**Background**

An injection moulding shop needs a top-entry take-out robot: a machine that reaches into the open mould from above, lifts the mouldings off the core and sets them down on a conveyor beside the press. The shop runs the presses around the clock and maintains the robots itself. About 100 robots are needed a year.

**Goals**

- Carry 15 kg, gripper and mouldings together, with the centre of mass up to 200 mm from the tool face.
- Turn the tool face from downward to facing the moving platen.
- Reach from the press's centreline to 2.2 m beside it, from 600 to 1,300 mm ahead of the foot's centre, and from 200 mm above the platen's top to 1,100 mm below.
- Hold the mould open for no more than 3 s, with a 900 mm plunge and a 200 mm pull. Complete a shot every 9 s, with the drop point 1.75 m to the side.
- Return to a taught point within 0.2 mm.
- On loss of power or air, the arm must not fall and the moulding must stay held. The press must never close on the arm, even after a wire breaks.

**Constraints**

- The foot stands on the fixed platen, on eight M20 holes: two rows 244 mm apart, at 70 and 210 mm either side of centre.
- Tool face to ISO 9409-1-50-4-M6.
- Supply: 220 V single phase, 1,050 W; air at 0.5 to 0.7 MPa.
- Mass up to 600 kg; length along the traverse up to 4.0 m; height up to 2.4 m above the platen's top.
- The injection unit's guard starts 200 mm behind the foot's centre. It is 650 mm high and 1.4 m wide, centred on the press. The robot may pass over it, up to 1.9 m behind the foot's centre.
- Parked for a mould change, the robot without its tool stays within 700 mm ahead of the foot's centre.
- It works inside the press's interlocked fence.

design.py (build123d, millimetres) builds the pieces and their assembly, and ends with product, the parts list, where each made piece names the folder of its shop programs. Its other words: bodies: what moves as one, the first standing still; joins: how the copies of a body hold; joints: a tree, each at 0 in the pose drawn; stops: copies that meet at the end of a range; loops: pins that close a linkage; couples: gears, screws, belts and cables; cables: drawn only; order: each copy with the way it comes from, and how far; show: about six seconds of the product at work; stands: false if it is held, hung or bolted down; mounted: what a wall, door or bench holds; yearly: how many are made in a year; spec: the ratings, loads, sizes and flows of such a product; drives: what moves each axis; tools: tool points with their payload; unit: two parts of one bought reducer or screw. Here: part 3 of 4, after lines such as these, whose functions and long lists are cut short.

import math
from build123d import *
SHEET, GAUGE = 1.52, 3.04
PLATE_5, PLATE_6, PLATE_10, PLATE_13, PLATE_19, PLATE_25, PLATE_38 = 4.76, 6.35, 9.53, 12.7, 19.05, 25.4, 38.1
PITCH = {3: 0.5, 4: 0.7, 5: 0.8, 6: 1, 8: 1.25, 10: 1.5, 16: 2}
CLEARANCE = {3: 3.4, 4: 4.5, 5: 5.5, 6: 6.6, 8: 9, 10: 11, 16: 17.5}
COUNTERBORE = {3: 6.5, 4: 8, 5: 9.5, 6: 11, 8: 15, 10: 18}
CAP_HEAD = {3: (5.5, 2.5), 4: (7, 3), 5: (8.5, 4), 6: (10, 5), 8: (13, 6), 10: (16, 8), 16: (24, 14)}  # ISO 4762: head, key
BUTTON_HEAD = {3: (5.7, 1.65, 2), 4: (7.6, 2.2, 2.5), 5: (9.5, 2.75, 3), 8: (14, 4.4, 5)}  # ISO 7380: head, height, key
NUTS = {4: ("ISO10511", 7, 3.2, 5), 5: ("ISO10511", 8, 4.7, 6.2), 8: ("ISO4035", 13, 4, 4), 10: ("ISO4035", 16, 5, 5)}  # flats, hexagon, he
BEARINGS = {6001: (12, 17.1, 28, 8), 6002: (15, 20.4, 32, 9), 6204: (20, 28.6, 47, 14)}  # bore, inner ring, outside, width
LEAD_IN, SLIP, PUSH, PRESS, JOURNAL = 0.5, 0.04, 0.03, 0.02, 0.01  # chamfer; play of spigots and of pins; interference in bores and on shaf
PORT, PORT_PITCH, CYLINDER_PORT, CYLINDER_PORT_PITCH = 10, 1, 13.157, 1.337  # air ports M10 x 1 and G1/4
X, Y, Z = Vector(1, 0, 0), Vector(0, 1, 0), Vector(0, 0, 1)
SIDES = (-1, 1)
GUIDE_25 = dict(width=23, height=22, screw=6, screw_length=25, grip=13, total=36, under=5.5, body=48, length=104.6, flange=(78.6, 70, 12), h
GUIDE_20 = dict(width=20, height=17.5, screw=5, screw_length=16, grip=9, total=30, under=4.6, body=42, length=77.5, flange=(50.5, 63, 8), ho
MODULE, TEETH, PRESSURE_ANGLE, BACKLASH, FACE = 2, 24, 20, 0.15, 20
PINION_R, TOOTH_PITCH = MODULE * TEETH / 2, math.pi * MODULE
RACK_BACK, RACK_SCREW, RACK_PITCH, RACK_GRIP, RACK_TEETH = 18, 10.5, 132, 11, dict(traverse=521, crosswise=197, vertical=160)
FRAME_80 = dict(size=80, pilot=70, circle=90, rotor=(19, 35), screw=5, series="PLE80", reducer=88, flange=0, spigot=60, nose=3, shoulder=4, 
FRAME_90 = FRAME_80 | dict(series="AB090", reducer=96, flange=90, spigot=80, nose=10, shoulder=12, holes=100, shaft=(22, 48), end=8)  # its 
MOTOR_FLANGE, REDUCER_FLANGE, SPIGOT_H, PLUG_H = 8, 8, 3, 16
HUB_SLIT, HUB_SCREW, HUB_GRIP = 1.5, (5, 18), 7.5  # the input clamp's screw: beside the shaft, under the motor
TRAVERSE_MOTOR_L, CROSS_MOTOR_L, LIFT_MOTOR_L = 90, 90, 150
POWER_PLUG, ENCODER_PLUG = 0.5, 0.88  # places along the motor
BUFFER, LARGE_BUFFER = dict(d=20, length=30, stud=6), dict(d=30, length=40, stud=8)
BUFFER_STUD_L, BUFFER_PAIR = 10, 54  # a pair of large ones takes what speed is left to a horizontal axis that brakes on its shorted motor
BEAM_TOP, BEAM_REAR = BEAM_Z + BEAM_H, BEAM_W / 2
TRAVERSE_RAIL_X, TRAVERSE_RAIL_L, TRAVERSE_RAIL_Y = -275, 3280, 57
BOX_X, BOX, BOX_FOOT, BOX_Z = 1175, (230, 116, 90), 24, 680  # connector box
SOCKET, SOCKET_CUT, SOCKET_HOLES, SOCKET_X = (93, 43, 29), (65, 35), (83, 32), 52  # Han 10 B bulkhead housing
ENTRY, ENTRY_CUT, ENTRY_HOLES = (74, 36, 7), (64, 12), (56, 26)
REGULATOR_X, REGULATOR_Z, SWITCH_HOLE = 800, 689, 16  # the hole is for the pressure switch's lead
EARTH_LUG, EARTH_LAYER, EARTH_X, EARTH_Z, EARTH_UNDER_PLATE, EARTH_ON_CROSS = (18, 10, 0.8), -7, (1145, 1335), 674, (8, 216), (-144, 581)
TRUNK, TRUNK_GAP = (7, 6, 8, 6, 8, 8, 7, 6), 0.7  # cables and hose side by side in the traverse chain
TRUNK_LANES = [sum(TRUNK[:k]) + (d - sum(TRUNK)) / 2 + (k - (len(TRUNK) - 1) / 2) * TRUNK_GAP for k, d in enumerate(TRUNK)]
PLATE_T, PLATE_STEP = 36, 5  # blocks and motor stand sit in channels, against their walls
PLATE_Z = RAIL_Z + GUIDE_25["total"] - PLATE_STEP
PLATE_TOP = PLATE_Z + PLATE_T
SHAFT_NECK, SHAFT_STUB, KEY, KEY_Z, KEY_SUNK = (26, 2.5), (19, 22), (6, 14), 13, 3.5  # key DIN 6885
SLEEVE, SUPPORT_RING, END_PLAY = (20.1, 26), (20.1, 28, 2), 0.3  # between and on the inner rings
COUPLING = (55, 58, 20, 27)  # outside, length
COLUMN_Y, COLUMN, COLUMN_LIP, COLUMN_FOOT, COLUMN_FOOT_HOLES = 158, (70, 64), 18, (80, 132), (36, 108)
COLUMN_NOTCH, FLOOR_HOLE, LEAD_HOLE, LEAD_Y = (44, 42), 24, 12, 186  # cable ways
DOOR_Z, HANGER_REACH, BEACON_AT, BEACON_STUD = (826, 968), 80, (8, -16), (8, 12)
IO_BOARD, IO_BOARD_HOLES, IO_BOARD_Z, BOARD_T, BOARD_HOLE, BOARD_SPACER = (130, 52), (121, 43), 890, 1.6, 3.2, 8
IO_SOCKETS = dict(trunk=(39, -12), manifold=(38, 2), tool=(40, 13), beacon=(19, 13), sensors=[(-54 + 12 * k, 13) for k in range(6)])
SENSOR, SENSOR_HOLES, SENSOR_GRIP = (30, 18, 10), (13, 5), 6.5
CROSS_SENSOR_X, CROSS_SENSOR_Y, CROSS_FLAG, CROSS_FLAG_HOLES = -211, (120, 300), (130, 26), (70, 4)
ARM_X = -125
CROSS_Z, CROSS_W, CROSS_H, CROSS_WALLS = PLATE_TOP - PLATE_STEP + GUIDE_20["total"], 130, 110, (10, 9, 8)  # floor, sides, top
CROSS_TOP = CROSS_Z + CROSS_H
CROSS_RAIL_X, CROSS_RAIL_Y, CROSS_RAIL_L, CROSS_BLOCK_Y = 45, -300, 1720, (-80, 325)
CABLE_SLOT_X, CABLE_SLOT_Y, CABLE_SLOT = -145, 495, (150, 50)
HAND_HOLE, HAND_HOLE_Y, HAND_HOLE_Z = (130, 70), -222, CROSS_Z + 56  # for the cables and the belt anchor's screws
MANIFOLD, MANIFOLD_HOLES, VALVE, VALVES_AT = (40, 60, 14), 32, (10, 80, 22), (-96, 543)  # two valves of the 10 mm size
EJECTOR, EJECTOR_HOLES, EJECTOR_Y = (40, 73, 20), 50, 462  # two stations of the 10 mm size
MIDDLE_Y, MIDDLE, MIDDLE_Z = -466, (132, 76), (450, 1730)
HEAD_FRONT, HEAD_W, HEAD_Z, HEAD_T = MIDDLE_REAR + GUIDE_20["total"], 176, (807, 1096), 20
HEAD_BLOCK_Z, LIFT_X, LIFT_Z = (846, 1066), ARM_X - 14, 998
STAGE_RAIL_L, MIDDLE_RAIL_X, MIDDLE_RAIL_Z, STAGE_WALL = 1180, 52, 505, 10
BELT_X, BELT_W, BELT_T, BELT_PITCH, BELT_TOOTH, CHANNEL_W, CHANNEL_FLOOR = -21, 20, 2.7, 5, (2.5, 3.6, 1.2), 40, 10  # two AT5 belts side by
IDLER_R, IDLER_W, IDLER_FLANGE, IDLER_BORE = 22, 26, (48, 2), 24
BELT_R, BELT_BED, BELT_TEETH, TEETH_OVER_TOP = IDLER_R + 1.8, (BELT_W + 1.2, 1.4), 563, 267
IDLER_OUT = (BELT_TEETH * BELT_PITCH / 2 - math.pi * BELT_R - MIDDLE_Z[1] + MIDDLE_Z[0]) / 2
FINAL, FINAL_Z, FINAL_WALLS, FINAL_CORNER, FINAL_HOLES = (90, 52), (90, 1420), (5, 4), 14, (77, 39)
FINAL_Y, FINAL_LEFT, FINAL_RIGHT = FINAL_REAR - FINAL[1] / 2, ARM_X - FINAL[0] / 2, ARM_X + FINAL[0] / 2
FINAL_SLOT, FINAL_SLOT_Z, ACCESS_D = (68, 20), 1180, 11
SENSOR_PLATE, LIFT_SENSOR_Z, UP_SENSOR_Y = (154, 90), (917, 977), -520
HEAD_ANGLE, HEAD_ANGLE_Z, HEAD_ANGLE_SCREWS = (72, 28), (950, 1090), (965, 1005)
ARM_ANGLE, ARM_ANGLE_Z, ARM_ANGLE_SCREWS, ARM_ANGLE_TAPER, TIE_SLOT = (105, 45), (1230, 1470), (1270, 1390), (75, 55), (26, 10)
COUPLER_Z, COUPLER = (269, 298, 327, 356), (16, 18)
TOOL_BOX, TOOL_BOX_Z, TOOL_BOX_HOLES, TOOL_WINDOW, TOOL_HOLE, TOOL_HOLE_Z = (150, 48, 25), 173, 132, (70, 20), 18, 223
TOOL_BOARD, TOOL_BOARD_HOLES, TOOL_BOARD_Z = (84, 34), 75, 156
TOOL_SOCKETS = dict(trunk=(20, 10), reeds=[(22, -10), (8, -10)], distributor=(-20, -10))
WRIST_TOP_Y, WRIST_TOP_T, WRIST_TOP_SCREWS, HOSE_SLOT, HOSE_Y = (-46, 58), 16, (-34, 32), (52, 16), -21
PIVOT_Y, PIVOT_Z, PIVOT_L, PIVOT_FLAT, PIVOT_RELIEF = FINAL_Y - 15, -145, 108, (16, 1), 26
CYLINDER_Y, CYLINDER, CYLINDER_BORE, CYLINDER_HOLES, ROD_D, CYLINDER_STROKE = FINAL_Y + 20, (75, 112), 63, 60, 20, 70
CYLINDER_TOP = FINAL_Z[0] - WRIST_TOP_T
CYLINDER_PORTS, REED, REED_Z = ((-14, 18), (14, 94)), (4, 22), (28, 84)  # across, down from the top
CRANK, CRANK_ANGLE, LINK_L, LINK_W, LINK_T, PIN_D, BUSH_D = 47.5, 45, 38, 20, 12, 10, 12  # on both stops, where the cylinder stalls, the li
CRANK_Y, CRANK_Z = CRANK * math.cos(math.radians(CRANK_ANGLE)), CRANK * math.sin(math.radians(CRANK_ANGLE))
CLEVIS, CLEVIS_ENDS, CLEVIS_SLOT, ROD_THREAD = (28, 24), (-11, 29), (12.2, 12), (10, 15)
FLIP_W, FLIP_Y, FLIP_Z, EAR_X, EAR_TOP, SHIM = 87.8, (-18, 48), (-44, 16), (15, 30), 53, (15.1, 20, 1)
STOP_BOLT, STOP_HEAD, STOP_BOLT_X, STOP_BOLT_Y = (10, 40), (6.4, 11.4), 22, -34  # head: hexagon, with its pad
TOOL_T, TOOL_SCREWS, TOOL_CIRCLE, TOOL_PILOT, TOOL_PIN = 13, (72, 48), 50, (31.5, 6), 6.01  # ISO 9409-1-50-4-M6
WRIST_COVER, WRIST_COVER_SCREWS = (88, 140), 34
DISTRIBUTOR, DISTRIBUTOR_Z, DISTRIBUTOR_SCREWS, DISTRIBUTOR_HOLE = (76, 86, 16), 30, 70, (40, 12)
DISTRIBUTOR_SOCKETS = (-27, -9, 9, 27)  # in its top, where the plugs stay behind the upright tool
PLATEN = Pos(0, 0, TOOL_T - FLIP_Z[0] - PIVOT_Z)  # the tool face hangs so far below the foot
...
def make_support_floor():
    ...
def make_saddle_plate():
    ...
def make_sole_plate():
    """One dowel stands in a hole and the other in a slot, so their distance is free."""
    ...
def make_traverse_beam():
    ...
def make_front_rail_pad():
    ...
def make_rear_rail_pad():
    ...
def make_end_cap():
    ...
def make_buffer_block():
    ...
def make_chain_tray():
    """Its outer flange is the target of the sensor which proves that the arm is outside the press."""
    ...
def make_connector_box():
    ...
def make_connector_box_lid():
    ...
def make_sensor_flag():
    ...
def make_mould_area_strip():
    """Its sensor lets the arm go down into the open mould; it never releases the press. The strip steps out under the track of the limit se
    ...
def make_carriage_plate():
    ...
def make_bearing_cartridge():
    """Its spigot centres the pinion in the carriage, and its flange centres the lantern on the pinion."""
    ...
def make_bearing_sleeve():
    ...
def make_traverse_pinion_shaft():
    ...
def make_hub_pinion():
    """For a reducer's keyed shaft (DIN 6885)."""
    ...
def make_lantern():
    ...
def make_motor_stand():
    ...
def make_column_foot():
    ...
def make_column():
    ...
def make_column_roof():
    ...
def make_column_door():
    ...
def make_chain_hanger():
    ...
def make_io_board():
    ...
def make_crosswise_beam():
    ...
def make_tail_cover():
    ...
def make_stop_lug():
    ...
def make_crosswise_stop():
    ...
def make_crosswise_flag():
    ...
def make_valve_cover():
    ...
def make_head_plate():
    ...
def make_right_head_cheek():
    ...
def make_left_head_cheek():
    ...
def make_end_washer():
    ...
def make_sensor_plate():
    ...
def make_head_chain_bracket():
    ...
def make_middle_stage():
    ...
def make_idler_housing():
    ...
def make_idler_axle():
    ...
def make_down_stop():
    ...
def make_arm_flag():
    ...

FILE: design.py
def make_clevis():
    with BuildPart() as part:
        slab(about(CLEVIS[0]), about(CLEVIS[1]), CLEVIS_ENDS)
        slab(about(CLEVIS_SLOT[0]), about(CLEVIS[1]), (CLEVIS_ENDS[0], CLEVIS_SLOT[1]), CUT)
        barrel(PIN_D - PRESS, *about(CLEVIS[0]), CUT, [frame((0, 0, 0), Y, X)])
        clearance_holes(clevis, clevis_screw, sunk=span(CLEVIS_ENDS))
    return part.part


def make_flip_link():
    with BuildPart() as part:
        extrude(oblong(LINK_L + LINK_W, LINK_W, at=[(LINK_L / 2, 0)]), LINK_T)
        barrel(BUSH_D - PRESS, 0, LINK_T, CUT, [(0, 0), (LINK_L, 0)])
        lead_in(BUSH_D - PRESS, LINK_T, 1, [(0, 0), (LINK_L, 0)])
    return part.part


def make_flip_block():
    with BuildPart() as part:
        slab(about(FLIP_W), FLIP_Y, FLIP_Z)
        for side in SIDES:
            slab((side * EAR_X[0], side * EAR_X[1]), (0, FLIP_Y[1]), (FLIP_Z[1], EAR_TOP))
        barrel(BEARINGS[6002][0] + PUSH, *about(FLIP_W), CUT, [frame((0, 0, 0), Y, X)])
        barrel(PIN_D - PRESS, *about(FLIP_W), CUT, [frame((0, CRANK_Y, CRANK_Z), Y, X)])
        barrel(6, 0, -FLIP_Y[0], CUT, [frame((0, 0, 0), X, -Y)])
        tapped_holes(flip_block, tool_screws)
    return part.part


def make_pivot_pin():
    d = BEARINGS[6002][0]
    with BuildPart() as part:
        barrel(d + JOURNAL, *about(PIVOT_L))
        chamfer(part.edges().filter_by(GeomType.CIRCLE), LEAD_IN)
        slab((d / 2 - PIVOT_FLAT[1], d), about(d), about(PIVOT_FLAT[0]), CUT)  # the set screw bears here
    return part.part


def make_tool_flange():
    with BuildPart() as part:
        Box(FLIP_W, span(FLIP_Y), TOOL_T, align=ON_BASE)
        barrel(TOOL_PILOT[0], TOOL_T - TOOL_PILOT[1], TOOL_T, CUT)
        lead_in(TOOL_PILOT[0], TOOL_T, 1)
        threads(6, TOOL_T, circle_of(TOOL_CIRCLE), TOOL_T, through=True)
        barrel(TOOL_PIN, 0, TOOL_T, CUT, [(TOOL_CIRCLE / 2, 0)])
        clearance_holes(tool_plate, tool_screws, sunk=TOOL_T)
    return part.part


def make_wrist_cover():
    with BuildPart() as part:
        extrude(rounded(*WRIST_COVER, 3, at=[(0, -WRIST_COVER[1] / 2)]), PLATE_5)
        extrude(oblong(*DISTRIBUTOR_HOLE, at=[(20, DISTRIBUTOR_Z - FINAL_Z[0])], turn=90), PLATE_5, mode=CUT)
        clearance_holes(wrist_cover, wrist_cover_screws)
        tapped_holes(wrist_cover, distributor_screws, through=PLATE_5)
    return part.part


# ================================================================ bought parts, to their catalogue sizes
def make_cap_screw(d, length):
    head, key = CAP_HEAD[d]
    with BuildPart() as part:
        barrel(head, 0, d)
        chamfer(part.edges().sort_by(Axis.Z)[-1], d / 10)
        barrel(d, -length, 0)
        extrude(hexagon(key, d), -0.55 * d, mode=CUT)
    return part.part


def make_button_screw(d, length):
    head, height, key = BUTTON_HEAD[d]
    with BuildPart() as part:
        with BuildSketch(Plane.XZ):
            with BuildLine():
                rim, crown = (head / 2, 0.15 * height), (0.62 * key, height)
                Polyline(crown, (0, height), (0, -length), (d / 2, -length), (d / 2, 0), (head / 2, 0), rim)
                RadiusArc(rim, crown, -0.6 * head)
            make_face()
        revolve(axis=Axis.Z)
        extrude(hexagon(key, height), -0.6 * height, mode=CUT)
    return part.part


def make_set_screw(d, length):
    with BuildPart() as part:
        barrel(d, -length, 0)
        chamfer(part.edges().sort_by(Axis.Z)[0], 0.6)
        extrude(hexagon(d / 2), -0.6 * d, mode=CUT)
    return part.part


def make_stop_bolt():
    d, length = STOP_BOLT
    with BuildPart() as part:
        barrel(d, -length, 0)
        extrude(hexagon(NUTS[d][1]), STOP_HEAD[0])
        barrel(NUTS[d][1] - 1, *STOP_HEAD)  # urethane pad
        extrude(hexagon(d / 2, -length), 0.6 * d, mode=CUT)
    return part.part


def make_lock_nut(d):
    _, flats, body, height = NUTS[d]
    with BuildPart() as part:
        extrude(hexagon(flats), body)
        barrel(flats - 1, 0, height)
        Hole(d / 2)
    return part.part


def make_earth_lug():
    length, eye, t = EARTH_LUG
    with BuildPart() as part:
        barrel(eye, 0, t)
        slab((0, length), about(5), (0, t))
        slab((length / 2, length), about(5), (0, 5))  # crimped barrel
        Hole(CLEARANCE[5] / 2)
    return part.part


def make_ring(bore, outside, width):
    with BuildPart() as part:
        barrel(outside, 0, width)
        Hole(bore / 2)
    return part.part


def make_bearing_ring(number, outer):
    return make_ring(*BEARINGS[number][outer:outer + 2], BEARINGS[number][3])


def make_dowel(d, length):
    with BuildPart() as part:
        barrel(d, 0, length)
        chamfer(part.edges().filter_by(GeomType.CIRCLE), d / 10)
    return part.part


def make_spacer(length):
    with BuildPart() as part:
        extrude(hexagon(5.5), length)
        barrel(3, -5, 0)
        barrel(3, length - 6, length, CUT)
    return part.part


def make_parallel_key():
    with BuildPart() as part:
        extrude(oblong(KEY[1], KEY[0]), KEY[0])
    return part.part


def rail_section(guide, play=0):
    w, h = guide["width"] / 2 + play, guide["height"]
    half = [(w, 0), (w, 0.3 * h), (w - 2.5, 0.42 * h), (w - 2.5, 0.56 * h), (w, 0.68 * h), (w, h - 1.5), (w - 1.5, h + play)]
    return outline(half + [(-y, z) for y, z in half[::-1]], plane=Plane.YZ)


def make_rail(guide, length):
    with BuildPart() as part:
        extrude(rail_section(guide), length)
        barrel(guide["screw"] + 1, 0, guide["grip"], CUT, rail_holes(length))
        barrel(COUNTERBORE[guide["screw"]], guide["grip"], guide["height"], CUT, rail_holes(length))
    return part.part


def make_guide_block(guide):
    (length, width, thick), top = guide["flange"], guide["total"]
    with BuildPart() as part:
        slab(about(guide["length"]), about(guide["body"]), (guide["under"], top - 1))  # body with end caps and wipers
        slab(about(length), about(width), (top - thick, top))
        extrude(rail_section(guide, 0.03), guide["length"], both=True, mode=CUT)
        barrel(guide["thread"], top - thick, top, CUT, corners(*guide["holes"]))
    return part.part


def make_rack(teeth):
    lean = math.tan(math.radians(PRESSURE_ANGLE))
    flanks = [((k + 0.5) * TOOTH_PITCH + side * (TOOTH_PITCH / 4 - y * lean), y) for k in range(teeth) for side, y in ((-1, -1.25 * MODULE), (-1, MODULE), (1, MODULE), (1, -1.25 * MODULE))]
    length = teeth * TOOTH_PITCH
    with BuildPart() as part:
        extrude(outline([(0, -RACK_BACK), (0, -1.25 * MODULE), *flanks, (length, -1.25 * MODULE), (length, -RACK_BACK)]), FACE)
        barrel(6, 0, RACK_GRIP, CUT, rack_holes(teeth))
        barrel(COUNTERBORE[5], RACK_GRIP, FACE, CUT, rack_holes(teeth))
    return part.part


def make_reducer(size):
    length, side = size["reducer"], size["size"]
    with BuildPart() as part:
        barrel(side, 0, 0.6 * length)
        extrude(rounded(side, side, 6, Plane.XY.offset(0.6 * length)), 0.4 * length)
        barrel(size["spigot"], -size["nose"], 0)
        if size["flange"]:
            extrude(rounded(size["flange"], size["flange"], 6), REDUCER_FLANGE)
            barrel(CLEARANCE[size["thread"]], 0, REDUCER_FLANGE, CUT, circle_of(size["holes"]))
        else:
            barrel(size["thread"], 0, 13, CUT, circle_of(size["holes"]))
        barrel(size["shaft"][0] + 5.1, -size["nose"], 0.2 * length, CUT)
        barrel(0.7 * side + 0.1, 0.2 * length, length - SPIGOT_H - 4, CUT)  # ring gear and input bearing, teeth
        barrel(0.5 * side, 0.2 * length, length, CUT)
        barrel(size["pilot"], length - SPIGOT_H - 1, length, CUT)
        barrel(size["screw"], length - 12, length, CUT, circle_of(size["circle"]))
        barrel(COUNTERBORE[5], 0, side, CUT, [hub_clamp(size)])  # the key reaches the clamp screw here
    return part.part


def make_reducer_output(size):
    (d, reach), (key_w, key_h), length = size["shaft"], size["key"], size["reducer"]
    with BuildPart() as part:
        barrel(d, -reach, -size["shoulder"])
        chamfer(part.edges().sort_by(Axis.Z)[0], LEAD_IN)
        barrel(d + 5, -size["shoulder"], 0.3 * length)
        barrel(0.7 * size["size"], 0.2 * length + 0.1, 0.5 * length)  # planet carrier
        slab((0, d / 2 + key_h - 0.3), about(key_w), (3 - reach, -size["shoulder"] - 3))
        barrel(size["end"], -reach, 16 - reach, CUT)
    return part.part


def make_reducer_input(size):
    (d, reach), length = size["rotor"], size["reducer"]
    with BuildPart() as part:
        barrel(0.7 * size["size"], 0.5 * length + 0.1, length - SPIGOT_H - 4.1)  # sun gear and clamp hub
        barrel(d, length - reach - 1, length, CUT)
        slab((0, size["size"]), about(HUB_SLIT), (length - reach, length), CUT)
        for d, start, end in ((5, -size["size"], 0), (CLEARANCE[5], 0, HUB_GRIP), (COUNTERBORE[5], HUB_GRIP, size["size"])):
            barrel(d, start, end, CUT, [hub_clamp(size)])
    return part.part


def make_motor(size, length):
    side = size["size"]
    with BuildPart() as part:
        extrude(rounded(side, side, 6), 0.76 * length)
        extrude(rounded(side - 6, side - 6, 14), length)  # encoder cover
        extrude(rounded(20, 20, 5, Plane.XY.offset(MOTOR_FLANGE), circle_of(size["circle"] + 13)), length, mode=CUT)  # room for the screws' driver
        barrel(size["pilot"], -SPIGOT_H, 0)
        for share in (POWER_PLUG, ENCODER_PLUG):
            slab(about(24), (0, side / 2 + PLUG_H), about(18, share * length))
        barrel(size["rotor"][0] + 0.1, -SPIGOT_H, 0.9 * length, CUT)
        barrel(0.55 * side + 1, 14, 0.72 * length, CUT)
        barrel(CLEARANCE[size["screw"]], 0, MOTOR_FLANGE, CUT, circle_of(size["circle"]))
    return part.part


def make_motor_rotor(size, length):
    with BuildPart() as part:
        barrel(size["rotor"][0], -size["rotor"][1], 0.9 * length - 1)
        barrel(0.55 * size["size"], 14.1, 0.72 * length - 0.1)
    return part.part


def make_coupling():
    (d, length, hub, spider), (key_w, key_h) = COUPLING, FRAME_80["key"]
    with BuildPart() as part:
        barrel(d - 2, 0, length)  # jaws and spider
        barrel(spider, hub, length - hub, CUT)
        for bore, ends in ((SHAFT_STUB[0], (0, hub)), (FRAME_80["shaft"][0], (length - hub, length))):
            barrel(d, *ends)
            barrel(bore, *ends, CUT)
            slab((0, bore / 2 + key_h), about(key_w), ends, CUT)
    return part.part


def make_buffer(size):
    with BuildPart() as part:
        barrel(size["d"], 0, size["length"])
        fillet(part.edges().sort_by(Axis.Z)[-1], 3)
        barrel(size["stud"], -BUFFER_STUD_L, 0)
    return part.part


def make_doubling_belt():
    centres, back, (tip, root, height) = span(MIDDLE_Z) + 2 * IDLER_OUT, IDLER_R + BELT_T, BELT_TOOTH
    step = math.degrees(BELT_PITCH / BELT_R)
    count = math.ceil(180 / step)
    with BuildPart() as part:
        for r, mode in ((back, Mode.ADD), (IDLER_R + height, CUT)):  # two open lengths side by side, so that one holds if the other breaks; their ends butt in the final stage's clamp; drawn as one ring
            extrude(oblong(centres + 2 * r, 2 * r), BELT_W / 2, both=True, mode=mode)
        with BuildSketch():  # the teeth of the straight runs travel with the clamps, whose gaps they fill; only those on the idlers are drawn
            with PolarLocations(centres / 2, 2), PolarLocations(IDLER_R, count, -step * (count - 1) / 2, step * count):
                Polygon((0, tip / 2), (0, -tip / 2), (height, -root / 2), (height, root / 2), align=None)
        extrude(amount=BELT_W / 2, both=True)
    return part.part


def chain_knuckle(size, x, to, male):
    """Both side plates from a pin at x on to the link's middle: inner halves with the pins, or outer halves with their eyes."""
    h, edge, half = size["height"], size["width"] / 2, size["side"] / 2
    axis = [frame((x, 0, 0), X, Y)]
    for side in SIDES:
        y = (side * (edge - 2 * half), side * (edge - half - CHAIN_PLAY)) if male else (side * (edge - half), side * edge)
        slab((x, to), y, about(h))
        barrel(h, *y, at=axis)
        barrel(0.4 * h + CHAIN_PLAY * (not male), y[0], side * edge, Mode.ADD if male else CUT, axis)
    if male:
        barrel(0.25 * h, -edge, edge, CUT, axis)


def make_chain_link(size):
    pitch, h, inside = size["pitch"], size["height"], size["width"] - 2 * size["side"]
    with BuildPart() as part:
        slab(about(pitch - h - 1, pitch / 2), about(size["width"]), about(h))
        slab(about(pitch / 2, pitch / 2), about(inside - 1), about(h))  # cross bars
        slab((0, pitch), about(inside), about(h - size["side"]), CUT)
        chain_knuckle(size, 0, pitch / 2, male=False)
        chain_knuckle(size, pitch, pitch / 2, male=True)
    return part.part


def make_chain_end(size, way):
    h = size["height"]
    shoe = (way * (h / 2 + 1), way * (h / 2 + 1 + CHAIN_SHOE))
    with BuildPart() as part:
        slab(shoe, about(size["width"]), (-h / 2 - CHAIN_LIFT, h / 2))
        slab(shoe, about(size["width"] - 2 * size["side"]), (CHAIN_FLOOR - h / 2 - CHAIN_LIFT, h), CUT)
        chain_knuckle(size, 0, middle(shoe), male=way < 0)
        barrel(CLEARANCE[5], -h, 0, CUT, shoe_holes(size, way))
    return part.part


def make_proximity_sensor():
    length, width, height = SENSOR
    holes = [(SENSOR_HOLES[0], side * SENSOR_HOLES[1]) for side in SIDES]
    with BuildPart() as part:
        extrude(rounded(length, width, 1.5, at=[((length - width) / 2, 0)]), height)
        barrel(CLEARANCE[3], 0, height, CUT, holes)
        barrel(6, SENSOR_GRIP, height, CUT, holes)
    return part.part


def make_connector():
    with BuildPart() as part:
        extrude(rounded(*SOCKET[:2], 4), 4)
        extrude(rounded(SOCKET[0] - 20, SOCKET[1], 5), SOCKET[2])
        extrude(rounded(*SOCKET_CUT, 3, Plane.XY.offset(SOCKET[2])), -10, mode=CUT)
        extrude(rounded(SOCKET_CUT[0] - 4, SOCKET_CUT[1] - 4, 3), -8)  # the insert's terminals
        barrel(CLEARANCE[4], 0, 4, CUT, corners(*SOCKET_HOLES))
    return part.part


def make_cable_entry_grommet():
    with BuildPart() as part:
        extrude(rounded(*ENTRY[:2], 4), ENTRY[2])
        for d, y in zip(TRUNK, TRUNK_LANES):
            barrel(d + 0.2, 0, ENTRY[2], CUT, [(y, 0)])
        barrel(CLEARANCE[4], 0, ENTRY[2], CUT, corners(*ENTRY_HOLES))
    return part.part


def make_grommet(length, width, wall, blind=False):
    with BuildPart() as part:
        extrude(oblong(length, width), wall)
        for z, lip in ((-1.5, 2), (wall, 0.6)):  # the collar, and the lip that is pushed through
            extrude(oblong(length + 2 * lip, width + 2 * lip, Plane.XY.offset(z)), 1.5)
        if not blind:
            extrude(oblong(length - 4, width - 4), 2 * wall, both=True, mode=CUT)
    return part.part


def make_filter_regulator():
    upright = [frame((0, 0, 30), -X, Y)]
    with BuildPart() as part:
        extrude(rounded(84, 64, 4), 3)
        slab(about(50), about(40), (3, 55))
        barrel(40, -105, -20, at=upright)  # bowl
        barrel(32, 20, 58, at=upright)  # knob
        barrel(38, 55, 72)  # gauge
        barrel(17, -62, 82, at=[frame((0, 0, 30), Y, X)])  # push-in fittings
        slab((25, 65), about(34), (12, 48))  # lock-out valve
        barrel(26, 48, 66, at=[(45, 0)])
        slab((-48, -25), (-45, 17), (16, 44))  # pressure switch
        barrel(CLEARANCE[5], 0, 3, CUT, [(side * 34, 24) for side in SIDES])
    return part.part


def make_valve_manifold():
    with BuildPart() as part:
        Box(*MANIFOLD, align=ON_BASE)
        with Locations((0, 0, MANIFOLD[2])), GridLocations(VALVE[0] + 0.5, 0, 2, 1):
            Box(*VALVE, align=ON_BASE)
        clearance_holes(valves, valve_screws)
    return part.part


def make_vacuum_ejector():
    with BuildPart() as part:
        extrude(rounded(*EJECTOR[:2], 2), EJECTOR[2])
        clearance_holes(ejector, ejector_screws)
    return part.part


def make_beacon_stem():
    with BuildPart() as part:
        barrel(BEACON_STUD[0], -BEACON_STUD[1], 0)
        barrel(22, 0, 4)
        barrel(13, 4, 38)
        barrel(10, 38, 46)  # the dome screws on here
    return part.part


def make_beacon_lamp():
    with BuildPart() as part:
        barrel(20, 38, 68)
        fillet(part.edges().sort_by(Axis.Z)[-1], 4)
        barrel(10, 38, 60, CUT)
    return part.part


def make_air_coupler():
    with BuildPart() as part:
        barrel(PORT, -8, 0)
        extrude(hexagon(COUPLER[0]), 6)
        barrel(COUPLER[0] - 2, 6, COUPLER[1])
        Hole(2)
    return part.part


def make_flip_cylinder():
    side, length = CYLINDER
    with BuildPart() as part:
        extrude(rounded(side, side, 5), -length)
        barrel(CYLINDER_BORE, -length + 14, -10, CUT)
        barrel(ROD_D + 0.1, -length, -10, CUT)
        clearance_holes(cylinder, cylinder_screws, sunk=length)
        slab(about(REED[0]), (-side / 2, REED[0] - side / 2), (-length, 0), CUT)  # switch groove
        barrel(CYLINDER_PORT, -7, 0, CUT, seen_from(cylinder, flow_controls))
    return part.part


def make_flip_piston_rod():
    top = CYLINDER_TOP - 10 - (CYLINDER_STROKE / 2 - CRANK_Z) - piston.at.position.Z
    with BuildPart() as part:
        barrel(ROD_D, 0, top)
        barrel(CYLINDER_BORE - 0.1, top - (CYLINDER[1] - 24 - CYLINDER_STROKE), top)
        barrel(ROD_THREAD[0], 0, ROD_THREAD[1], CUT)
    return part.part


def make_flow_control():
    with BuildPart() as part:
        barrel(CYLINDER_PORT, -6, 0)
        barrel(17, 0, 16)
        barrel(8, 16, 26)  # needle knob
        barrel(10, 0, 15, at=[frame((0, 0, 6), X, Y)])  # push-in elbow
    return part.part


def make_reed_switch():
    with BuildPart() as part:
        Box(REED[0], REED[0], REED[1])
    return part.part


def make_sensor_distributor():
    holes = [(0, side * DISTRIBUTOR_SCREWS / 2) for side in SIDES]
    with BuildPart() as part:
        extrude(rounded(*DISTRIBUTOR[:2], 6), DISTRIBUTOR[2])
        barrel(8, -8, 0, CUT, [frame((x, DISTRIBUTOR[1] / 2, DISTRIBUTOR[2] / 2), X, Y) for x in DISTRIBUTOR_SOCKETS])  # M8 sockets for the tool's sensors
        barrel(CLEARANCE[3], 0, 8, CUT, holes)
        barrel(COUNTERBORE[3], 8, DISTRIBUTOR[2], CUT, holes)
    return part.part


# ================================================================ cables and hoses
def on_platen(point):
    return list(spot(PLATEN, *point))


def via(body, *points):
    """Points of a cable's way on one body: (x, y, z), or (x, y, z, direction)."""
    return [[body, p[:3], *(list(way) for way in p[3:])] for p in points]


def backward(way):
    return [[body, at, *([-v for v in direction] for direction in rest)] for body, at, *rest in way[::-1]]


def cable(d, finish, *ways):
    return {"d": d, "finish": finish, "through": [[body, on_platen(at), *rest] for way in ways for body, at, *rest in way]}

def harness():
    black, blue, green_yellow = "black rubber", "#2f6fd0 plastic", "#9ac22a plastic"
    low, high = TRAVERSE_CHAIN["fixed"][2], TRAVERSE_CHAIN["fixed"][2] + 2 * TRAVERSE_CHAIN["radius"]
    cross_x, _, cross_low = CROSS_CHAIN["fixed"]
    cross_high, inside = cross_low + 2 * CROSS_CHAIN["radius"], CROSS_TOP - 45
    left_wall, port_y, void_y = ARM_X - (CROSS_W - CROSS_WALLS[1]) / 2, FINAL_Y + HOSE_Y - 1, FINAL_Y + HOSE_Y + 4

    def trunk(k, socket):
        y, x = COLUMN_Y + TRUNK_LANES[k], socket.at.position.X + 22 - 6 * k
        return via("base", (x, BEAM_REAR + BOX[1] - 8, BOX_Z, -Y), (x + 24, 170, BOX_Z + 6), (BOX_X + BOX[0] / 2 - 8, y, low, X), (BOX_X + BOX[0] / 2 + 20, y, low, X)) + traverse_chain.lane(TRUNK_LANES[k])

    def through_cross_chain(y, lane, layer=0):
        """From the column's notch to the valve cover."""
        return via("carriage", (-40, y, cross_high - layer, -X), (cross_x - lane, 255, cross_high - layer, Y)) + backward(cross_chain.lane(lane, layer))

    def up_the_column(y):
        return via("carriage", (COLUMN[0] / 2 - 8, y, high, -X), (-4, y, (high + cross_high) / 2, Z))

    def to_traverse_motor(k, plug):
        return via("carriage", (46 - 4 * k, 96, high + 3, -Y), (*plug, -Y))

    def to_cross_motor(k, plug):
        return via("carriage", (22 + 4 * k, 218, high + 4, Y), (0, 310 - 9 * k, high + 20, -X), (-170, 310 - 9 * k, high + 25, -X), (*plug, Y))

    def to_lift_motor(k, lane, plug):
        x = cross_x - lane
        return up_the_column(COLUMN_Y + TRUNK_LANES[k]) + through_cross_chain(COLUMN_Y + TRUNK_LANES[k], lane) + via(
            "crosswise beam", (x, 580, cross_low, -Y), (x, CABLE_SLOT_Y - 85, inside, -Y), (x, HAND_HOLE_Y + 110, inside, -Y), (left_wall, HAND_HOLE_Y + 2 * lane, inside + 4),
            (left_wall - 30, plug.Y, CROSS_TOP + 45, Z), (plug.X - 32, plug.Y, plug.Z + 30, X), (*plug, -Z))

    def down_the_arm(lane):
        """Through the crosswise beam and its hand hole, through the vertical chain and into the final stage."""
        x, chain_x, slot_z = CABLE_SLOT_X + lane, LIFT_CHAIN["fixed"][0] + lane, FINAL_SLOT_Z + 1.3 * lane
        return (via("crosswise beam", (x, CABLE_SLOT_Y - 105, inside - 12, -Y), (x, HAND_HOLE_Y + 90, inside - 12, -Y), (left_wall, HAND_HOLE_Y + 4 - 1.3 * lane, inside - 10),
                    (chain_x, -320, inside + 10, -Y), (chain_x, LIFT_CHAIN["fixed"][1], HEAD_ANGLE_Z[0] + 30, Z))
                + lift_chain.lane(-lane)
                + via("final stage", (chain_x, ARM_ANGLE_Y + 18, ARM_ANGLE_Z[0] + 40, -Z), (FINAL_LEFT, FINAL_Y, slot_z, X), (ARM_X + lane, FINAL_Y, slot_z - 55, -Z), (ARM_X + lane, FINAL_Y, 430, -Z)))

    def from_valve(y, lane):
        return via("crosswise beam", (VALVES_AT[0] - MANIFOLD[0] / 2, y, CROSS_TOP + 9, -X), (CABLE_SLOT_X + lane / 2, y - 8, CROSS_TOP - 12))

    def from_lug(lugs, k):
        return via(lugs.body, (*spot(lugs.places[k], EARTH_LUG[0], 0, 3), Plane(lugs.places[k]).x_dir))

    def from_plate_lug(k):
        """In through the column's floor, and up."""
        x, y = 2.5 * SIDES[k], COLUMN_Y + 6
        return from_lug(plate_earth, k) + via("carriage", (x, y + 13, PLATE_Z - 14, -Y), (x, y, PLATE_Z - 1, Z), (x, y, high - 60, Z))

    def to_board(socket):
        return via("carriage", (*spot(io_board.at, *socket, BOARD_T + 14), -X), (*spot(io_board.at, *socket, BOARD_T), -X))

    def through_floor(k):
        """The lead of one of the carriage's six sensors: under the plate, behind the mould area strip, and up into the column."""
        x, y = ((-4, 1), (0, -3), (4, 1), (4, -3), (-4, -3), (0, 1))[k]
        return via("carriage", (3 * x, LEAD_Y + y, PLATE_Z - 7), (x, COLUMN_Y + y, PLATE_Z - 1, Z), (x, COLUMN_Y + y, COLUMN_Z[0] + 2, Z)) + to_board(IO_SOCKETS["sensors"][k])

    def from_sensor(sensors, k):
        at = sensors.places[k]
        return via(sensors.body, (*spot(at, SENSOR[0] - SENSOR[1] / 2, 0, 5), Plane(at).x_dir))

    def through_wrist_top(x):
        return via("final stage", (ARM_X + x, port_y, CYLINDER_TOP, Z), (ARM_X + x, void_y, FINAL_Z[0], Z), (ARM_X + x, void_y, FINAL_Z[0] + 30, Z))

    def to_terminal(socket, y, z):
        """Out of the final stage, and down to a socket of the terminal board."""
        return via("final stage", (FINAL_RIGHT - 2, FINAL_Y + y, TOOL_HOLE_Z + z, X), (*spot(tool_board.at, TOOL_BOARD[0] / 2 + 4, socket[1] - y, BOARD_T + 10), -Z), (*spot(tool_board.at, *socket, BOARD_T), -X))

    air_x, air_z, coil_x, coil_y, coil_z = -12, MANIFOLD[2] / 2, 14, MANIFOLD[1] / 2, MANIFOLD[2] - 3
    air_y, air_from = COLUMN_Y + TRUNK_LANES[4], spot(regulator.at, -62, 0, 30)
    return [
        cable(TRUNK[0], black, trunk(0, power_socket), to_traverse_motor(0, traverse_drive.power)),
        cable(TRUNK[1], black, trunk(1, signal_socket), to_traverse_motor(1, traverse_drive.encoder)),
        cable(TRUNK[2], black, trunk(2, power_socket), to_lift_motor(2, 16, lift_drive.power)),
        cable(TRUNK[3], black, trunk(3, signal_socket), to_lift_motor(3, 8, lift_drive.encoder)),
        cable(TRUNK[6], black, trunk(6, power_socket), to_cross_motor(6, cross_drive.power)),
        cable(TRUNK[7], black, trunk(7, signal_socket), to_cross_motor(7, cross_drive.encoder)),
        cable(TRUNK[5], black, trunk(5, signal_socket), via("carriage", (16, COLUMN_Y + 13, high - 30, -Z)), to_board(IO_SOCKETS["trunk"])),
        cable(TRUNK[4], black, via("base", (*air_from, X), (BOX_X - 200, air_y, BOX_Z + BOX[2] / 2 + 6, X), (BOX_X + BOX[0] / 2 + 10, air_y, BOX_Z + BOX[2] / 2 + 6, X)), traverse_chain.lane(TRUNK_LANES[4]),
              up_the_column(air_y), through_cross_chain(air_y, -8), via("crosswise beam", (*spot(valves.at, air_x, MANIFOLD[1] / 2, air_z), -Y))),
        cable(6, black, backward(to_board(IO_SOCKETS["manifold"])), via("carriage", (4, COLUMN_Y + 18, high + 20, Z)), through_cross_chain(COLUMN_Y + 16, -16),
              via("crosswise beam", (*spot(valves.at, -VALVE[0], 16, MANIFOLD[2] + 10), X))),
        cable(6, black, backward(to_board(IO_SOCKETS["tool"])), via("carriage", (-4, COLUMN_Y - 19, high + 20, Z)), through_cross_chain(COLUMN_Y - 18, 0),
              via("crosswise beam", (cross_x, 580, cross_low, -Y)), down_the_arm(-17), to_terminal(TOOL_SOCKETS["trunk"], -2.5, 2.5)),
        *(cable(6, blue, from_valve(VALVES_AT[1] + dy, lane), down_the_arm(lane), backward(through_wrist_top(x)), via("final stage", (ARM_X + x, port_y, CYLINDER_TOP - z + 15, -Z)))
          for dy, lane, (x, z) in zip((-4, 4), (-10, -3), CYLINDER_PORTS)),
        *(cable(4, blue, from_valve(y, lane), down_the_arm(lane), via("final stage", (*spot(at, z=-8), X)))
          for y, lane, at in zip((EJECTOR_Y - 10, EJECTOR_Y + 10, VALVES_AT[1] - 12, VALVES_AT[1] + 12), (3, 8, 13, 18), couplers.places)),
        *(cable(3, black, via("final stage", (*spot(at, y=-REED[0] / 2),), (ARM_X + x, port_y, CYLINDER_TOP - 12, Z)), through_wrist_top(x), to_terminal(socket, 2 * side, -4))
          for at, x, side, socket in zip(reeds.places, (-4, 3), SIDES, TOOL_SOCKETS["reeds"])),
        cable(4, black, via("final stage", (*spot(distributor.at, 20, -8), Y), (ARM_X + 20, port_y, CYLINDER_TOP - 12, Z)), through_wrist_top(20),
              to_terminal(TOOL_SOCKETS["distributor"], 4, 1)),
        *(cable(3, black, from_sensor(traverse_sensors, k), via("carriage", (at.position.X / 2, LEAD_Y, PLATE_Z - 4)), through_floor(k)) for k, at in enumerate(traverse_sensors.places)),
        *(cable(3, black, from_sensor(cross_sensors, k), via("carriage", (CROSS_SENSOR_X, LEAD_Y + 14 * side, PLATE_TOP + 7, Y * -side), (CROSS_SENSOR_X, LEAD_Y + 2 * side, PLATE_TOP - 5, -Z),
                                                             (CROSS_SENSOR_X, LEAD_Y + 2 * side, PLATE_Z + 4, -Z), (CROSS_SENSOR_X + 12, LEAD_Y + 2 * side, PLATE_Z - 6, X)), through_floor(4 + k))
          for k, side in enumerate(SIDES)),
        *(cable(3, black, from_sensor(lift_sensors, k),
                via("crosswise beam", (ARM_X - HEAD_W / 2 + 5, -432, at.position.Z + 3), (ARM_X - HEAD_W / 2 + 5, -420 + 3 * side, middle(LIFT_SENSOR_Z) + 48, Z), (ARM_X - HEAD_W / 2 - 8, -404, LIFT_Z + 12),
                    (-222, -372, LIFT_Z - 20, -Z), (-216 + 3 * side, -310, inside - 20, Y), (left_wall, HAND_HOLE_Y - 30 - 3 * side, inside - 22),
                    (CABLE_SLOT_X + 3 * side, HAND_HOLE_Y + 70, inside - 24, Y), (CABLE_SLOT_X + 3 * side, CABLE_SLOT_Y - 100, inside - 24, Y)), backward(from_valve(VALVES_AT[1] - 22 + 3 * side, 0)))
          for k, (at, side) in enumerate(zip(lift_sensors.places, (1, -1, 0)))),
        cable(3, black, via("carriage", (*spot(beacon.at, z=-BEACON_STUD[1]), -Z), (12, COLUMN_Y - 24, high - 30, -Z)), to_board(IO_SOCKETS["beacon"])),
        *(cable(d, finish, via("crosswise beam", (*spot(valves.at, x, -y, z), -Y), (*spot(ejector.at, x, EJECTOR[1] / 2, z), -Y)))
          for d, finish, x, y, z in ((6, blue, air_x, MANIFOLD[1] / 2, air_z), (4, black, coil_x, coil_y, coil_z))),
        cable(4, black, via("base", (*spot(regulator.at, -48, -35, 30), X), (*spot(grommet.at, z=-10), X), (*spot(grommet.at, z=15), X), (*spot(signal_socket.at, -26, -8, -8), Y))),
        cable(4, green_yellow, from_lug(beam_earth, 0), via("base", (*spot(power_socket.at, -26, 8, -8), Y))),
        cable(4, green_yellow, from_lug(beam_earth, 1), traverse_chain.lane(TRUNK_LANES[1], EARTH_LAYER), backward(from_plate_lug(1))),
        cable(4, green_yellow, from_plate_lug(0), through_cross_chain(COLUMN_Y, 4, EARTH_LAYER), backward(from_lug(cross_earth, 0))),
    ]


# ================================================================ order of assembly
def put(way, travel, *what):
    names = [name for item in what for name in ([item] if isinstance(item, str) else item if isinstance(item, list) else item.names)]
    return [{"put": names, "from": list(way), "travel": travel}]


def one_by_one(way, travel, *groups):
    return [step for copies in groups for name in copies.names for step in put(way, travel, name)]


def axially(travel, *groups, way=1):
    """Each copy comes along its own Z."""
    steps = {}
    for k, copies in enumerate(groups):
        for name, at in zip(copies.names, copies.places):
            steps.setdefault((k, tuple(round(way * v, 4) for v in Plane(at).z_dir)), []).append(name)
    return [step for (_, direction), names in steps.items() for step in put(direction, travel, names)]


def screw(*groups):
    return [step for screws in groups for step in axially(screws.length + 5, screws) + (axially(12, screws.nuts) if isinstance(screws, Bolts) else [])]


def bench(name, first, *steps):
    return [{"group": name, "steps": [{"put": [first]}, *(step for some in steps for step in some)]}]


def lay(chain):
    # A chain comes in one length; it is clipped onto its two ends, and its cross bars are opened for the cables
    return [{"put": link.names, "in_place": "opened"} for link in chain.links]


def reducer_of(drive):
    return put(Plane(drive.at).z_dir, 60, drive.reducer, drive.output, drive.input)


def into_flange(drive, screws):
    """In from the side under the corners of the reducer's motor adapter, which a ball-ended driver passes at 10 degrees."""
    axis = Plane(drive.at).z_dir
    return [{"put": [name], "path": [list(axis * (screws.length + 5)), list((at.position - drive.at.position).project_to_plane(Plane((0, 0, 0), z_dir=axis)))]}
            for name, at in zip(screws.names, screws.places)]


def motor_of(drive):
    return put(Plane(drive.at).z_dir, 50, drive.motor, drive.rotor) + axially(LIFT_MOTOR_L + 20, drive.screws) + axially(60, drive.clamp)


def from_below(copies):
    """In through the pedestal's windows, then up."""
    return [{"put": copies.names, "path": [[0, 0, -90], [0, -200, 0]]}]


def idler_unit(k, out):
    return (bench(f"idler {k + 1}", idlers[k].name, put(-X, 20, idler_bearings[k].pairs[0]), put(X, 60, axles.names[k]), put(X, 40, idler_bearings[k].pairs[1]))
            + bench(f"idler housing {k + 1}", housings.names[k], put(-out, 60, f"@idler {k + 1}"), screw(jack_screws[k])))

def order_of_assembly():
    stages = [
        # The pedestal and the beam are MIG welded (the pads in staggered stitches), stress relieved and straightened, then milled, drilled, ground on the pads and painted.
        [{"put": foot.names}], put(Z, 50, mid_posts.names[0]), put(Y, 50, mid_posts.names[1]), put(-X, 50, bars.names[0]), put(X, 50, bars.names[1]),
        *(put(X * side, 50, name) for name, side in zip(posts.names, (-1, -1, 1, 1))), put(Z, 50, gussets), put(Z, 50, saddle),
        put(-Y, 50, support_side), put(Y, 50, support_back), put(-Z, 150, support_floor),
        bench("beam", beam.name, put(-Z, 50, sole), put(Z, 50, front_pads, rear_pads)), put(Z, 30, dowels), put(Z, 50, "@beam"), from_below(saddle_washers), from_below(saddle_screws),
        put(Z, 50, traverse_rails), screw(traverse_rail_screws), put(Z, 50, traverse_rack), screw(traverse_rack_screws), put(-X, 500, traverse_blocks),
        put(Y, 30, traverse_flags, mould_strip, beam_earth), screw(traverse_flag_screws, mould_strip_screws, beam_earth_screws), put(Y, 50, tray), screw(tray_screws), put(Y, 50, regulator), screw(regulator_screws),
        bench("connector box", box.name, put(-Z, 20, box_lids.names[0]), put(Z, 20, box_lids.names[1]), axially(30, power_socket, signal_socket, entry), screw(socket_screws, entry_screws), put(-X, 15, grommet)),
        put(Y, 50, "@connector box"), screw(box_screws), put(Z, 50, traverse_chain.start), screw(traverse_chain.start_screws),
        # Carriage. The lower bearing is pressed in by its outer ring, and the shaft through it with the sleeve on the anvil; the upper one is pressed on by its inner ring and slides in its seat.
        bench("cartridge", cartridge.name, put(-Z, 30, shaft_bearings.pairs[0]), put(Z, 50, sleeve), put(-Z, 90, pinion_shaft), put(Z, 50, shaft_bearings.pairs[1]),
              put(Z, 30, support_ring), put(X, 10, shaft_key), put(Z, 30, coupling)),
        bench("carriage", plate.name, put(Z, 20, cross_sensors), screw(cross_sensor_screws), put(-Z, 20, traverse_sensors, plate_earth), screw(traverse_sensor_screws, plate_earth_screws)),
        put(Z, 60, "@carriage"), screw(traverse_block_screws), put(Z, 80, "@cartridge"), axially(70, cartridge_screws),
        put(Z, 60, stop_blocks), screw(stop_block_screws), axially(15, traverse_buffers, cross_buffers),
        bench("traverse drive", lantern.name, reducer_of(traverse_drive), screw(traverse_reducer_screws)), put(Z, 60, "@traverse drive"), screw(lantern_screws), motor_of(traverse_drive),
        put(Z, 40, cross_blocks), screw(cross_block_screws),
        # Crosswise beam
        bench("crosswise beam", cross_beam.name, put(-Z, 40, cross_rails, cross_flags), screw(cross_rail_screws, cross_flag_screws), put(-X, 40, cross_rack), screw(cross_rack_screws),
              put(Z, 40, tail), screw(tail_screws), put(Z, 50, valves, ejector, cross_chain.start), screw(valve_screws, ejector_screws, cross_chain.start_screws),
              put(Z, 15, slot_trim, cross_earth), screw(cross_earth_screws), put(-X, 15, hand_hole_trim), put(Z, 10, valve_spacers), put(Z, 50, valve_cover), screw(valve_cover_screws)),
        put(-Y, 1700, "@crosswise beam"), put(-Z, 40, cross_stops), axially(65, cross_stop_screws),
        bench("crosswise drive", stand.name, reducer_of(cross_drive), into_flange(cross_drive, cross_reducer_screws), put(-Z, 40, cross_pinion), put(-Z, 10, cross_washer), screw(cross_end_screw)),
        put(Z, 60, "@crosswise drive"), screw(stand_screws), motor_of(cross_drive),
        bench("column", column_foot.name, put(Z, 30, column), put(Z, 30, roof), put(X, 10, io_spacers), put(X, 70, io_board), screw(io_screws),
              put(Z, 20, beacon, lens), put(-Z, 10, beacon_nut), put(-Z, 40, cross_chain.end), screw(cross_chain.end_screws),
              put(X, 30, hanger), screw(hanger_screws), put(-Z, 50, traverse_chain.end), screw(traverse_chain.end_screws)),
        put(Z, 40, "@column"), screw(column_screws), put(-Z, 50, floor_grommet), put(X, 20, door), screw(door_screws),
        # The arm and its head are built on the bench.
        idler_unit(0, Z), idler_unit(1, -Z),
        bench("final stage", final_stage.name, put(Y, 30, final_rail, rail_stops.names[1]), screw(final_rail_screws), put(Y, 35, rail_stop_screws.names[2:])),
        bench("head", head.name, axially(15, up_buffer)),
        bench("vertical reducer", lift_pinion.name, reducer_of(lift_drive), put(-Y, 10, lift_washer), screw(lift_end_screw)),
        bench("lift sensors", sensor_plate.name, put(X, 20, lift_sensors), screw(lift_sensor_screws)),
        bench("arm", middle_stage.name, put(Y, 30, middle_rails, lift_rack), screw(middle_rail_screws, lift_rack_screws), put(Z, 680, head_blocks.names[2:]),
              put(-Y, 40, final_blocks), screw(final_block_screws), put(-X, 30, down_stop, arm_flags), screw(down_stop_screws, arm_flag_screws), axially(15, down_buffer),
              put(Z, 30, "@idler housing 1"), put(-Z, 30, "@idler housing 2"), screw(*housing_screws),
              axially(40, *clamps), [{"put": belt.names, "in_place": "threaded"}], axially(50, *anchors), screw(*clamp_screws),
              put(-Z, 480, head_blocks.names[:2]), put(Y, 30, up_lug), screw(up_lug_screws),
              put(Z, 1750, "@final stage"), screw(anchor_screws[1]),
              put(Y, 80, "@head"), screw(head_block_screws, anchor_screws[0]), put(Y, 70, "@vertical reducer"), into_flange(lift_drive, lift_reducer_screws),
              put(Y, 40, left_cheek, right_cheek), screw(head_screws), motor_of(lift_drive)),
        put(-Y, 120, "@arm"), screw(left_cheek_screws, right_cheek_screws), put(-X, 30, "@lift sensors"), screw(sensor_plate_screws),
        put(Y, 30, rail_stops.names[0]), put(Y, 35, rail_stop_screws.names[:2]),
        put(-X, 30, head_angle, arm_angle, up_flag), screw(head_angle_screws, arm_angle_screws, up_flag_screws), axially(40, lift_chain.start, lift_chain.end), screw(lift_chain.start_screws, lift_chain.end_screws),
        bench("coupler plate", coupler_plate.name, one_by_one(X, 15, couplers)), put(X, 30, "@coupler plate"), screw(coupler_plate_screws),
        axially(10, arm_trim, tool_grommet, plugs, way=-1), axially(15, tool_spacers, tool_box_spacers), put(X, 30, tool_board), screw(tool_board_screws), put(X, 40, tool_box), screw(tool_box_screws), put(Z, 20, stage_cap), screw(stage_cap_screws),
        # Wrist
        put(-Z, 30, wrist_top), screw(wrist_screws), put(-Z, 30, cylinder, piston), screw(cylinder_screws), axially(15, flow_controls), one_by_one(-Z, 100, reeds),
        put(-Z, 20, clevis), axially(50, clevis_screw), bench("link", link.name, axially(20, bushes)), put(-Z, 30, "@link"), put(X, 30, clevis_pin),
        bench("flip block", flip_block.name, put(X, 110, pivot), put(-Y, 25, pivot_screw), axially(15, shims),
              put(-X, 15, pivot_bearings.pairs[0]), put(X, 15, pivot_bearings.pairs[1]), put(-Z, 20, tool_plate), screw(tool_screws)),
        put(-Z, 50, "@flip block"), put(X, 70, crank_pin),
        bench("stop bar", stop_bar.name, axially(45, stop_bolts), axially(25, lock_nuts)),
        put(-X, 30, left_wrist), put(-Y, 60, "@stop bar"), put(-Y, 40, tie_bar), screw(left_wrist_screws), put(X, 30, right_wrist), screw(right_wrist_screws),
        put(-Y, 30, wrist_cover), screw(wrist_cover_screws), put(-Y, 30, distributor), screw(distributor_screws),
        # Chains and caps. Cables and hoses are drawn in next, with the covers, the coupler plate and the connector box off
        *(lay(chain) for chain in CHAINS), put(X, 70, caps.names[0]), put(-X, 70, caps.names[1]), screw(cap_screws),
    ]
    return [step for stage in stages for step in stage]


# ================================================================ motion
def joint(name, kind, on, moves, at, axis, limits=None, **more):
    return {"name": name, "type": kind, "on": on, "moves": moves, "at": on_platen(at), "axis": list(axis), **({"range": list(limits)} if limits else {}), **more}


def chain_joints(chain):
    """Each link turns on the one before, from a little past straight to the chain's least radius."""
    stop = 2 * math.degrees(math.asin(chain.size["pitch"] / 2 / chain.least))
    return [joint(link.body, "hinge", before.body, link.body, pin, -Plane(chain.at).y_dir, (round(-1.6 - drawn, 1), round(stop - drawn, 1)), limp=True)
            for before, link, pin, drawn in zip(chain.links, chain.links[1:], chain.pins[1:], chain.lie(0)[1][1:])]


# Seconds, then traverse, crosswise, vertical and flip. The times allow for ramps of 4, 5 and 4 m/s2 at the three racks.
TAKE_OUT_CYCLE = [(0.5, 0, 0, -200, 0),  # arm up
                  (0.6, 125, 300, -200, 90),  # wait over the mould, the tool face upright
                  (0.8, 125, 300, 250, 90),  # down into the open mould
                  (0.4, 125, 500, 250, 90),  # up to the moulding
                  (0.4, 125, 300, 250, 90),  # pull it off the core
                  (0.8, 125, 300, -200, 90),  # up, clear of the mould
                  (1.7, 1900, 300, -200, 0),  # out over the conveyor
                  (0.8, 1900, 300, 250, 0),  # set it down
                  (0.8, 1900, 300, -200, 0),
                  (1.7, 125, 300, -200, 90)]  # and back


def show():
    steps, start, sent = [], (0, 0, 0, 0), {}
    for seconds, *goal in TAKE_OUT_CYCLE:
        count = math.ceil(max(abs(b - a) * k / chain.size["pitch"] for a, b, k, chain in zip(start, goal, (1, 1, 2), CHAINS)))
        for n in range(1, count + 1):
            traverse, crosswise, vertical, flip = (round(a + (b - a) * n / count, 2) for a, b in zip(start, goal))
            pose = {"traverse": traverse, "crosswise": crosswise, "vertical": vertical, "flip": flip,
                    **traverse_chain.hinges(traverse), **cross_chain.hinges(crosswise), **lift_chain.hinges(-2 * vertical)}
            steps.append({"move": {name: value for name, value in pose.items() if sent.get(name) != value}, "seconds": round(seconds / count, 4), "steady": True})
            sent = pose
        start = goal
    return steps


# ================================================================ bill of materials
def made(material, finish, *names):
    return {name: {"folder": name.lower().replace(" ", "_"), "material": material, "finish": finish} for name in names}


def bought(name, material, finish, grams, *tapped):
    return {"bought": name, "material": material, "finish": finish, "grams": grams, **({"threads": [t for some in tapped for t in some]} if tapped else {})}


def thread_list(d, z0, z1, places=((0, 0),), male=False, pitch=None):
    places = [at if isinstance(at, Location) else Pos(*at) for at in places]
    return [{"male": male, "d": d, "pitch": pitch or PITCH[d], "from": list(spot(at, z=z0)), "to": list(spot(at, z=z1))} for at in places]


def drive_pieces(drive, motor, motor_grams, reducer_grams):
    size, length, reach = drive.size, drive.size["reducer"], drive.size["shaft"][1]
    reducer = f"planetary reducer {size['series']} {drive.ratio}:1, greased and sealed"
    face = [] if size["flange"] else thread_list(size["thread"], 0, 13, circle_of(size["holes"]))
    return {drive.motor.piece: bought(motor, "aluminium", BLACK, 0.75 * motor_grams),
            drive.rotor.piece: bought(motor, "steel", "steel", 0.25 * motor_grams),
            drive.reducer.piece: bought(reducer, "steel", "aluminium", 0.6 * reducer_grams, face, thread_list(size["screw"], length, length - 12, circle_of(size["circle"]))),
            drive.output.piece: bought(reducer, "steel", "steel", 0.3 * reducer_grams, thread_list(size["end"], -reach, 16 - reach)),
            drive.input.piece: bought(reducer, "steel", "steel", 0.1 * reducer_grams, thread_list(5, 0, -12, [hub_clamp(size)]))}


def chain_pieces(chain, grams):
    pitch, height, width, side = chain.size.values()
    name = f"cable chain {height - side} x {width - 2 * side}, pitch {pitch}, R{chain.least}, ends with tie combs"
    return {copies.piece: bought(name, "PA6-GF30", "black plastic", grams) for copies in (chain.links[0], chain.start, chain.end)}


def placed(piece, shape):
    return [PLATEN * at * shape for copies in Copies.listed if copies.piece == piece for at in copies.places]


def joined(how, first, *others):
    return [[a, b, how] for a in first.names for copies in others for b in copies.names]


WHITE, SLATE, BLUE, BLACK, ZINC = "#f4f5f4 paint", "#2c3444 paint", "#1c3f80 plastic", "#151618 paint", "zinc steel"
STEEL, ALUMINIUM, EXTRUSION, SHAFT_STEEL = "mild steel S235", "aluminium 6061-T6", "aluminium 6063-T6", "steel C45"
RAIL_25, RAIL_20 = "profile rail HGR25 with long flanged ball blocks HGW25H", "profile rail HGR20 with flanged ball blocks HGW20"
SERVO_750 = "AC servo motor 220 V 750 W, 2.39 N m, 3000 rpm, rotor 1.56 kg cm2, 17-bit encoder"
AIR_CYLINDER, BEACON = "compact air cylinder, bore 63, stroke 70, double acting, magnet piston, NBR seals", "LED beacon 24 V 1 W, red, on a stem"

if __name__ == "__main__":
    assembly = Compound(children=[
        *placed("Foot plate", make_foot_plate()),  # Foot plate
        *placed("Post", make_post()),  # Post
        *placed("Middle post", make_middle_post()),  # Middle post
        *placed("Cross bar", make_cross_bar()),  # Cross bar
        *placed("Gusset", make_gusset()),  # Gusset
        *placed("Support side", make_support_side()),  # Support side
        *placed("Support back", make_support_back()),  # Support back
        *placed("Support floor", make_support_floor()),  # Support floor
        *placed("Saddle plate", make_saddle_plate()),  # Saddle plate
        *placed("Sole plate", make_sole_plate()),  # Sole plate
        *placed("Traverse beam", make_traverse_beam()),  # Traverse beam
        *placed("Front rail pad", make_front_rail_pad()),  # Front rail pad
        *placed("Rear rail pad", make_rear_rail_pad()),  # Rear rail pad
        *placed("Washer M16", make_ring(17, 30, 3)),  # Washer M16
        *placed("End cap", make_end_cap()),  # End cap
        *placed("Traverse rail", make_rail(GUIDE_25, TRAVERSE_RAIL_L)),  # Traverse rail
        *placed("Traverse rack", make_rack(RACK_TEETH["traverse"])),  # Traverse rack
        *placed("Buffer block", make_buffer_block()),  # Buffer block
        *placed("Buffer", make_buffer(BUFFER)),  # Buffer
        *placed("Large buffer", make_buffer(LARGE_BUFFER)),  # Large buffer
        *placed("Chain tray", make_chain_tray()),  # Chain tray
        *placed("Connector box", make_connector_box()),  # Connector box
        *placed("Connector box lid", make_connector_box_lid()),  # Connector box lid
        *placed("Power connector", make_connector()),  # Power connector
        *placed("Signal connector", make_connector()),  # Signal connector
        *placed("Lock nut M4", make_lock_nut(4)),  # Lock nut M4
        *placed("Cable entry grommet", make_cable_entry_grommet()),  # Cable entry grommet
        *placed("Earth lug", make_earth_lug()),  # Earth lug
        *placed("Filter regulator", make_filter_regulator()),  # Filter regulator
        *placed("Sensor flag", make_sensor_flag()),  # Sensor flag
        *placed("Mould area strip", make_mould_area_strip()),  # Mould area strip
        *placed("Carriage plate", make_carriage_plate()),  # Carriage plate
        *placed("Guide block 25", make_guide_block(GUIDE_25)),  # Guide block 25
        *placed("Bearing cartridge", make_bearing_cartridge()),  # Bearing cartridge
        *placed("Traverse pinion shaft", make_traverse_pinion_shaft()),  # Traverse pinion shaft
        *placed("Bearing sleeve", make_bearing_sleeve()),  # Bearing sleeve
        *placed("Support ring", make_ring(*SUPPORT_RING)),  # Support ring
        *placed("Parallel key", make_parallel_key()),  # Parallel key
        *placed("Coupling", make_coupling()),  # Coupling
        *placed("Lantern", make_lantern()),  # Lantern
        *placed("Traverse reducer", make_reducer(FRAME_80)),  # Traverse reducer
        *placed("Traverse reducer output", make_reducer_output(FRAME_80)),  # Traverse reducer output
        *placed("Traverse reducer input", make_reducer_input(FRAME_80)),  # Traverse reducer input
        *placed("Traverse motor", make_motor(FRAME_80, TRAVERSE_MOTOR_L)),  # Traverse motor
        *placed("Traverse motor rotor", make_motor_rotor(FRAME_80, TRAVERSE_MOTOR_L)),  # Traverse motor rotor
        *placed("Guide block 20", make_guide_block(GUIDE_20)),  # Guide block 20
        *placed("Motor stand", make_motor_stand()),  # Motor stand
        *placed("Crosswise reducer", make_reducer(FRAME_90)),  # Crosswise reducer
        *placed("Crosswise reducer output", make_reducer_output(FRAME_90)),  # Crosswise reducer output
        *placed("Crosswise reducer input", make_reducer_input(FRAME_90)),  # Crosswise reducer input
        *placed("Crosswise motor", make_motor(FRAME_90, CROSS_MOTOR_L)),  # Crosswise motor
        *placed("Crosswise motor rotor", make_motor_rotor(FRAME_90, CROSS_MOTOR_L)),  # Crosswise motor rotor
        *placed("Hub pinion", make_hub_pinion()),  # Hub pinion
        *placed("End washer", make_end_washer()),  # End washer
        *placed("Column foot", make_column_foot()),  # Column foot
        *placed("Column", make_column()),  # Column
        *placed("Grommet", make_grommet(SWITCH_HOLE, SWITCH_HOLE, GAUGE)),  # Grommet
        *placed("Floor grommet", make_grommet(FLOOR_HOLE, FLOOR_HOLE, PLATE_6 + PLATE_T)),  # Floor grommet
        *placed("Column roof", make_column_roof()),  # Column roof
        *placed("Column door", make_column_door()),  # Column door
        *placed("Chain hanger", make_chain_hanger()),  # Chain hanger
        *placed("Lock nut M5", make_lock_nut(5)),  # Lock nut M5
        *placed("Beacon stem", make_beacon_stem()),  # Beacon stem
        *placed("Beacon lamp", make_beacon_lamp()),  # Beacon lamp

        *placed("Lock nut M8", make_lock_nut(8)),  # Lock nut M8
        *placed("IO board", make_io_board()),  # IO board
        *placed("Proximity sensor", make_proximity_sensor()),  # Proximity sensor
        *placed("Crosswise beam", make_crosswise_beam()),  # Crosswise beam
        *placed("Crosswise rail", make_rail(GUIDE_20, CROSS_RAIL_L)),  # Crosswise rail
        *placed("Crosswise rack", make_rack(RACK_TEETH["crosswise"])),  # Crosswise rack
        *placed("Stop lug", make_stop_lug()),  # Stop lug
        *placed("Crosswise stop", make_crosswise_stop()),  # Crosswise stop
        *placed("Crosswise flag", make_crosswise_flag()),  # Crosswise flag
        *placed("Tail cover", make_tail_cover()),  # Tail cover
        *placed("Valve manifold", make_valve_manifold()),  # Valve manifold
        *placed("Vacuum ejector", make_vacuum_ejector()),  # Vacuum ejector
        *placed("Valve slot trim", make_grommet(*CABLE_SLOT, CROSS_WALLS[2])),  # Valve slot trim
        *placed("Hand hole trim", make_grommet(*HAND_HOLE, CROSS_WALLS[1])),  # Hand hole trim
        *placed("Valve cover", make_valve_cover()),  # Valve cover
        *placed("Head plate", make_head_plate()),  # Head plate
        *placed("Right head cheek", make_right_head_cheek()),  # Right head cheek
        *placed("Left head cheek", make_left_head_cheek()),  # Left head cheek
        *placed("Head guide block", make_guide_block(GUIDE_20)),  # Head guide block
        *placed("Vertical reducer", make_reducer(FRAME_90)),  # Vertical reducer
        *placed("Vertical reducer output", make_reducer_output(FRAME_90)),  # Vertical reducer output
        *placed("Vertical reducer input", make_reducer_input(FRAME_90)),  # Vertical reducer input
        *placed("Vertical motor", make_motor(FRAME_90, LIFT_MOTOR_L)),  # Vertical motor
        *placed("Vertical motor rotor", make_motor_rotor(FRAME_90, LIFT_MOTOR_L)),  # Vertical motor rotor
        *placed("Sensor plate", make_sensor_plate()),  # Sensor plate
        *placed("Head chain bracket", make_head_chain_bracket()),  # Head chain bracket
        *placed("Middle stage", make_middle_stage()),  # Middle stage
        *placed("Arm rail", make_rail(GUIDE_20, STAGE_RAIL_L)),  # Arm rail
        *placed("Vertical rack", make_rack(RACK_TEETH["vertical"])),  # Vertical rack
        *placed("Down stop", make_down_stop()),  # Down stop
        *placed("Arm flag", make_arm_flag()),  # Arm flag
        *placed("Idler housing", make_idler_housing()),  # Idler housing
        *placed("Idler axle", make_idler_axle()),  # Idler axle
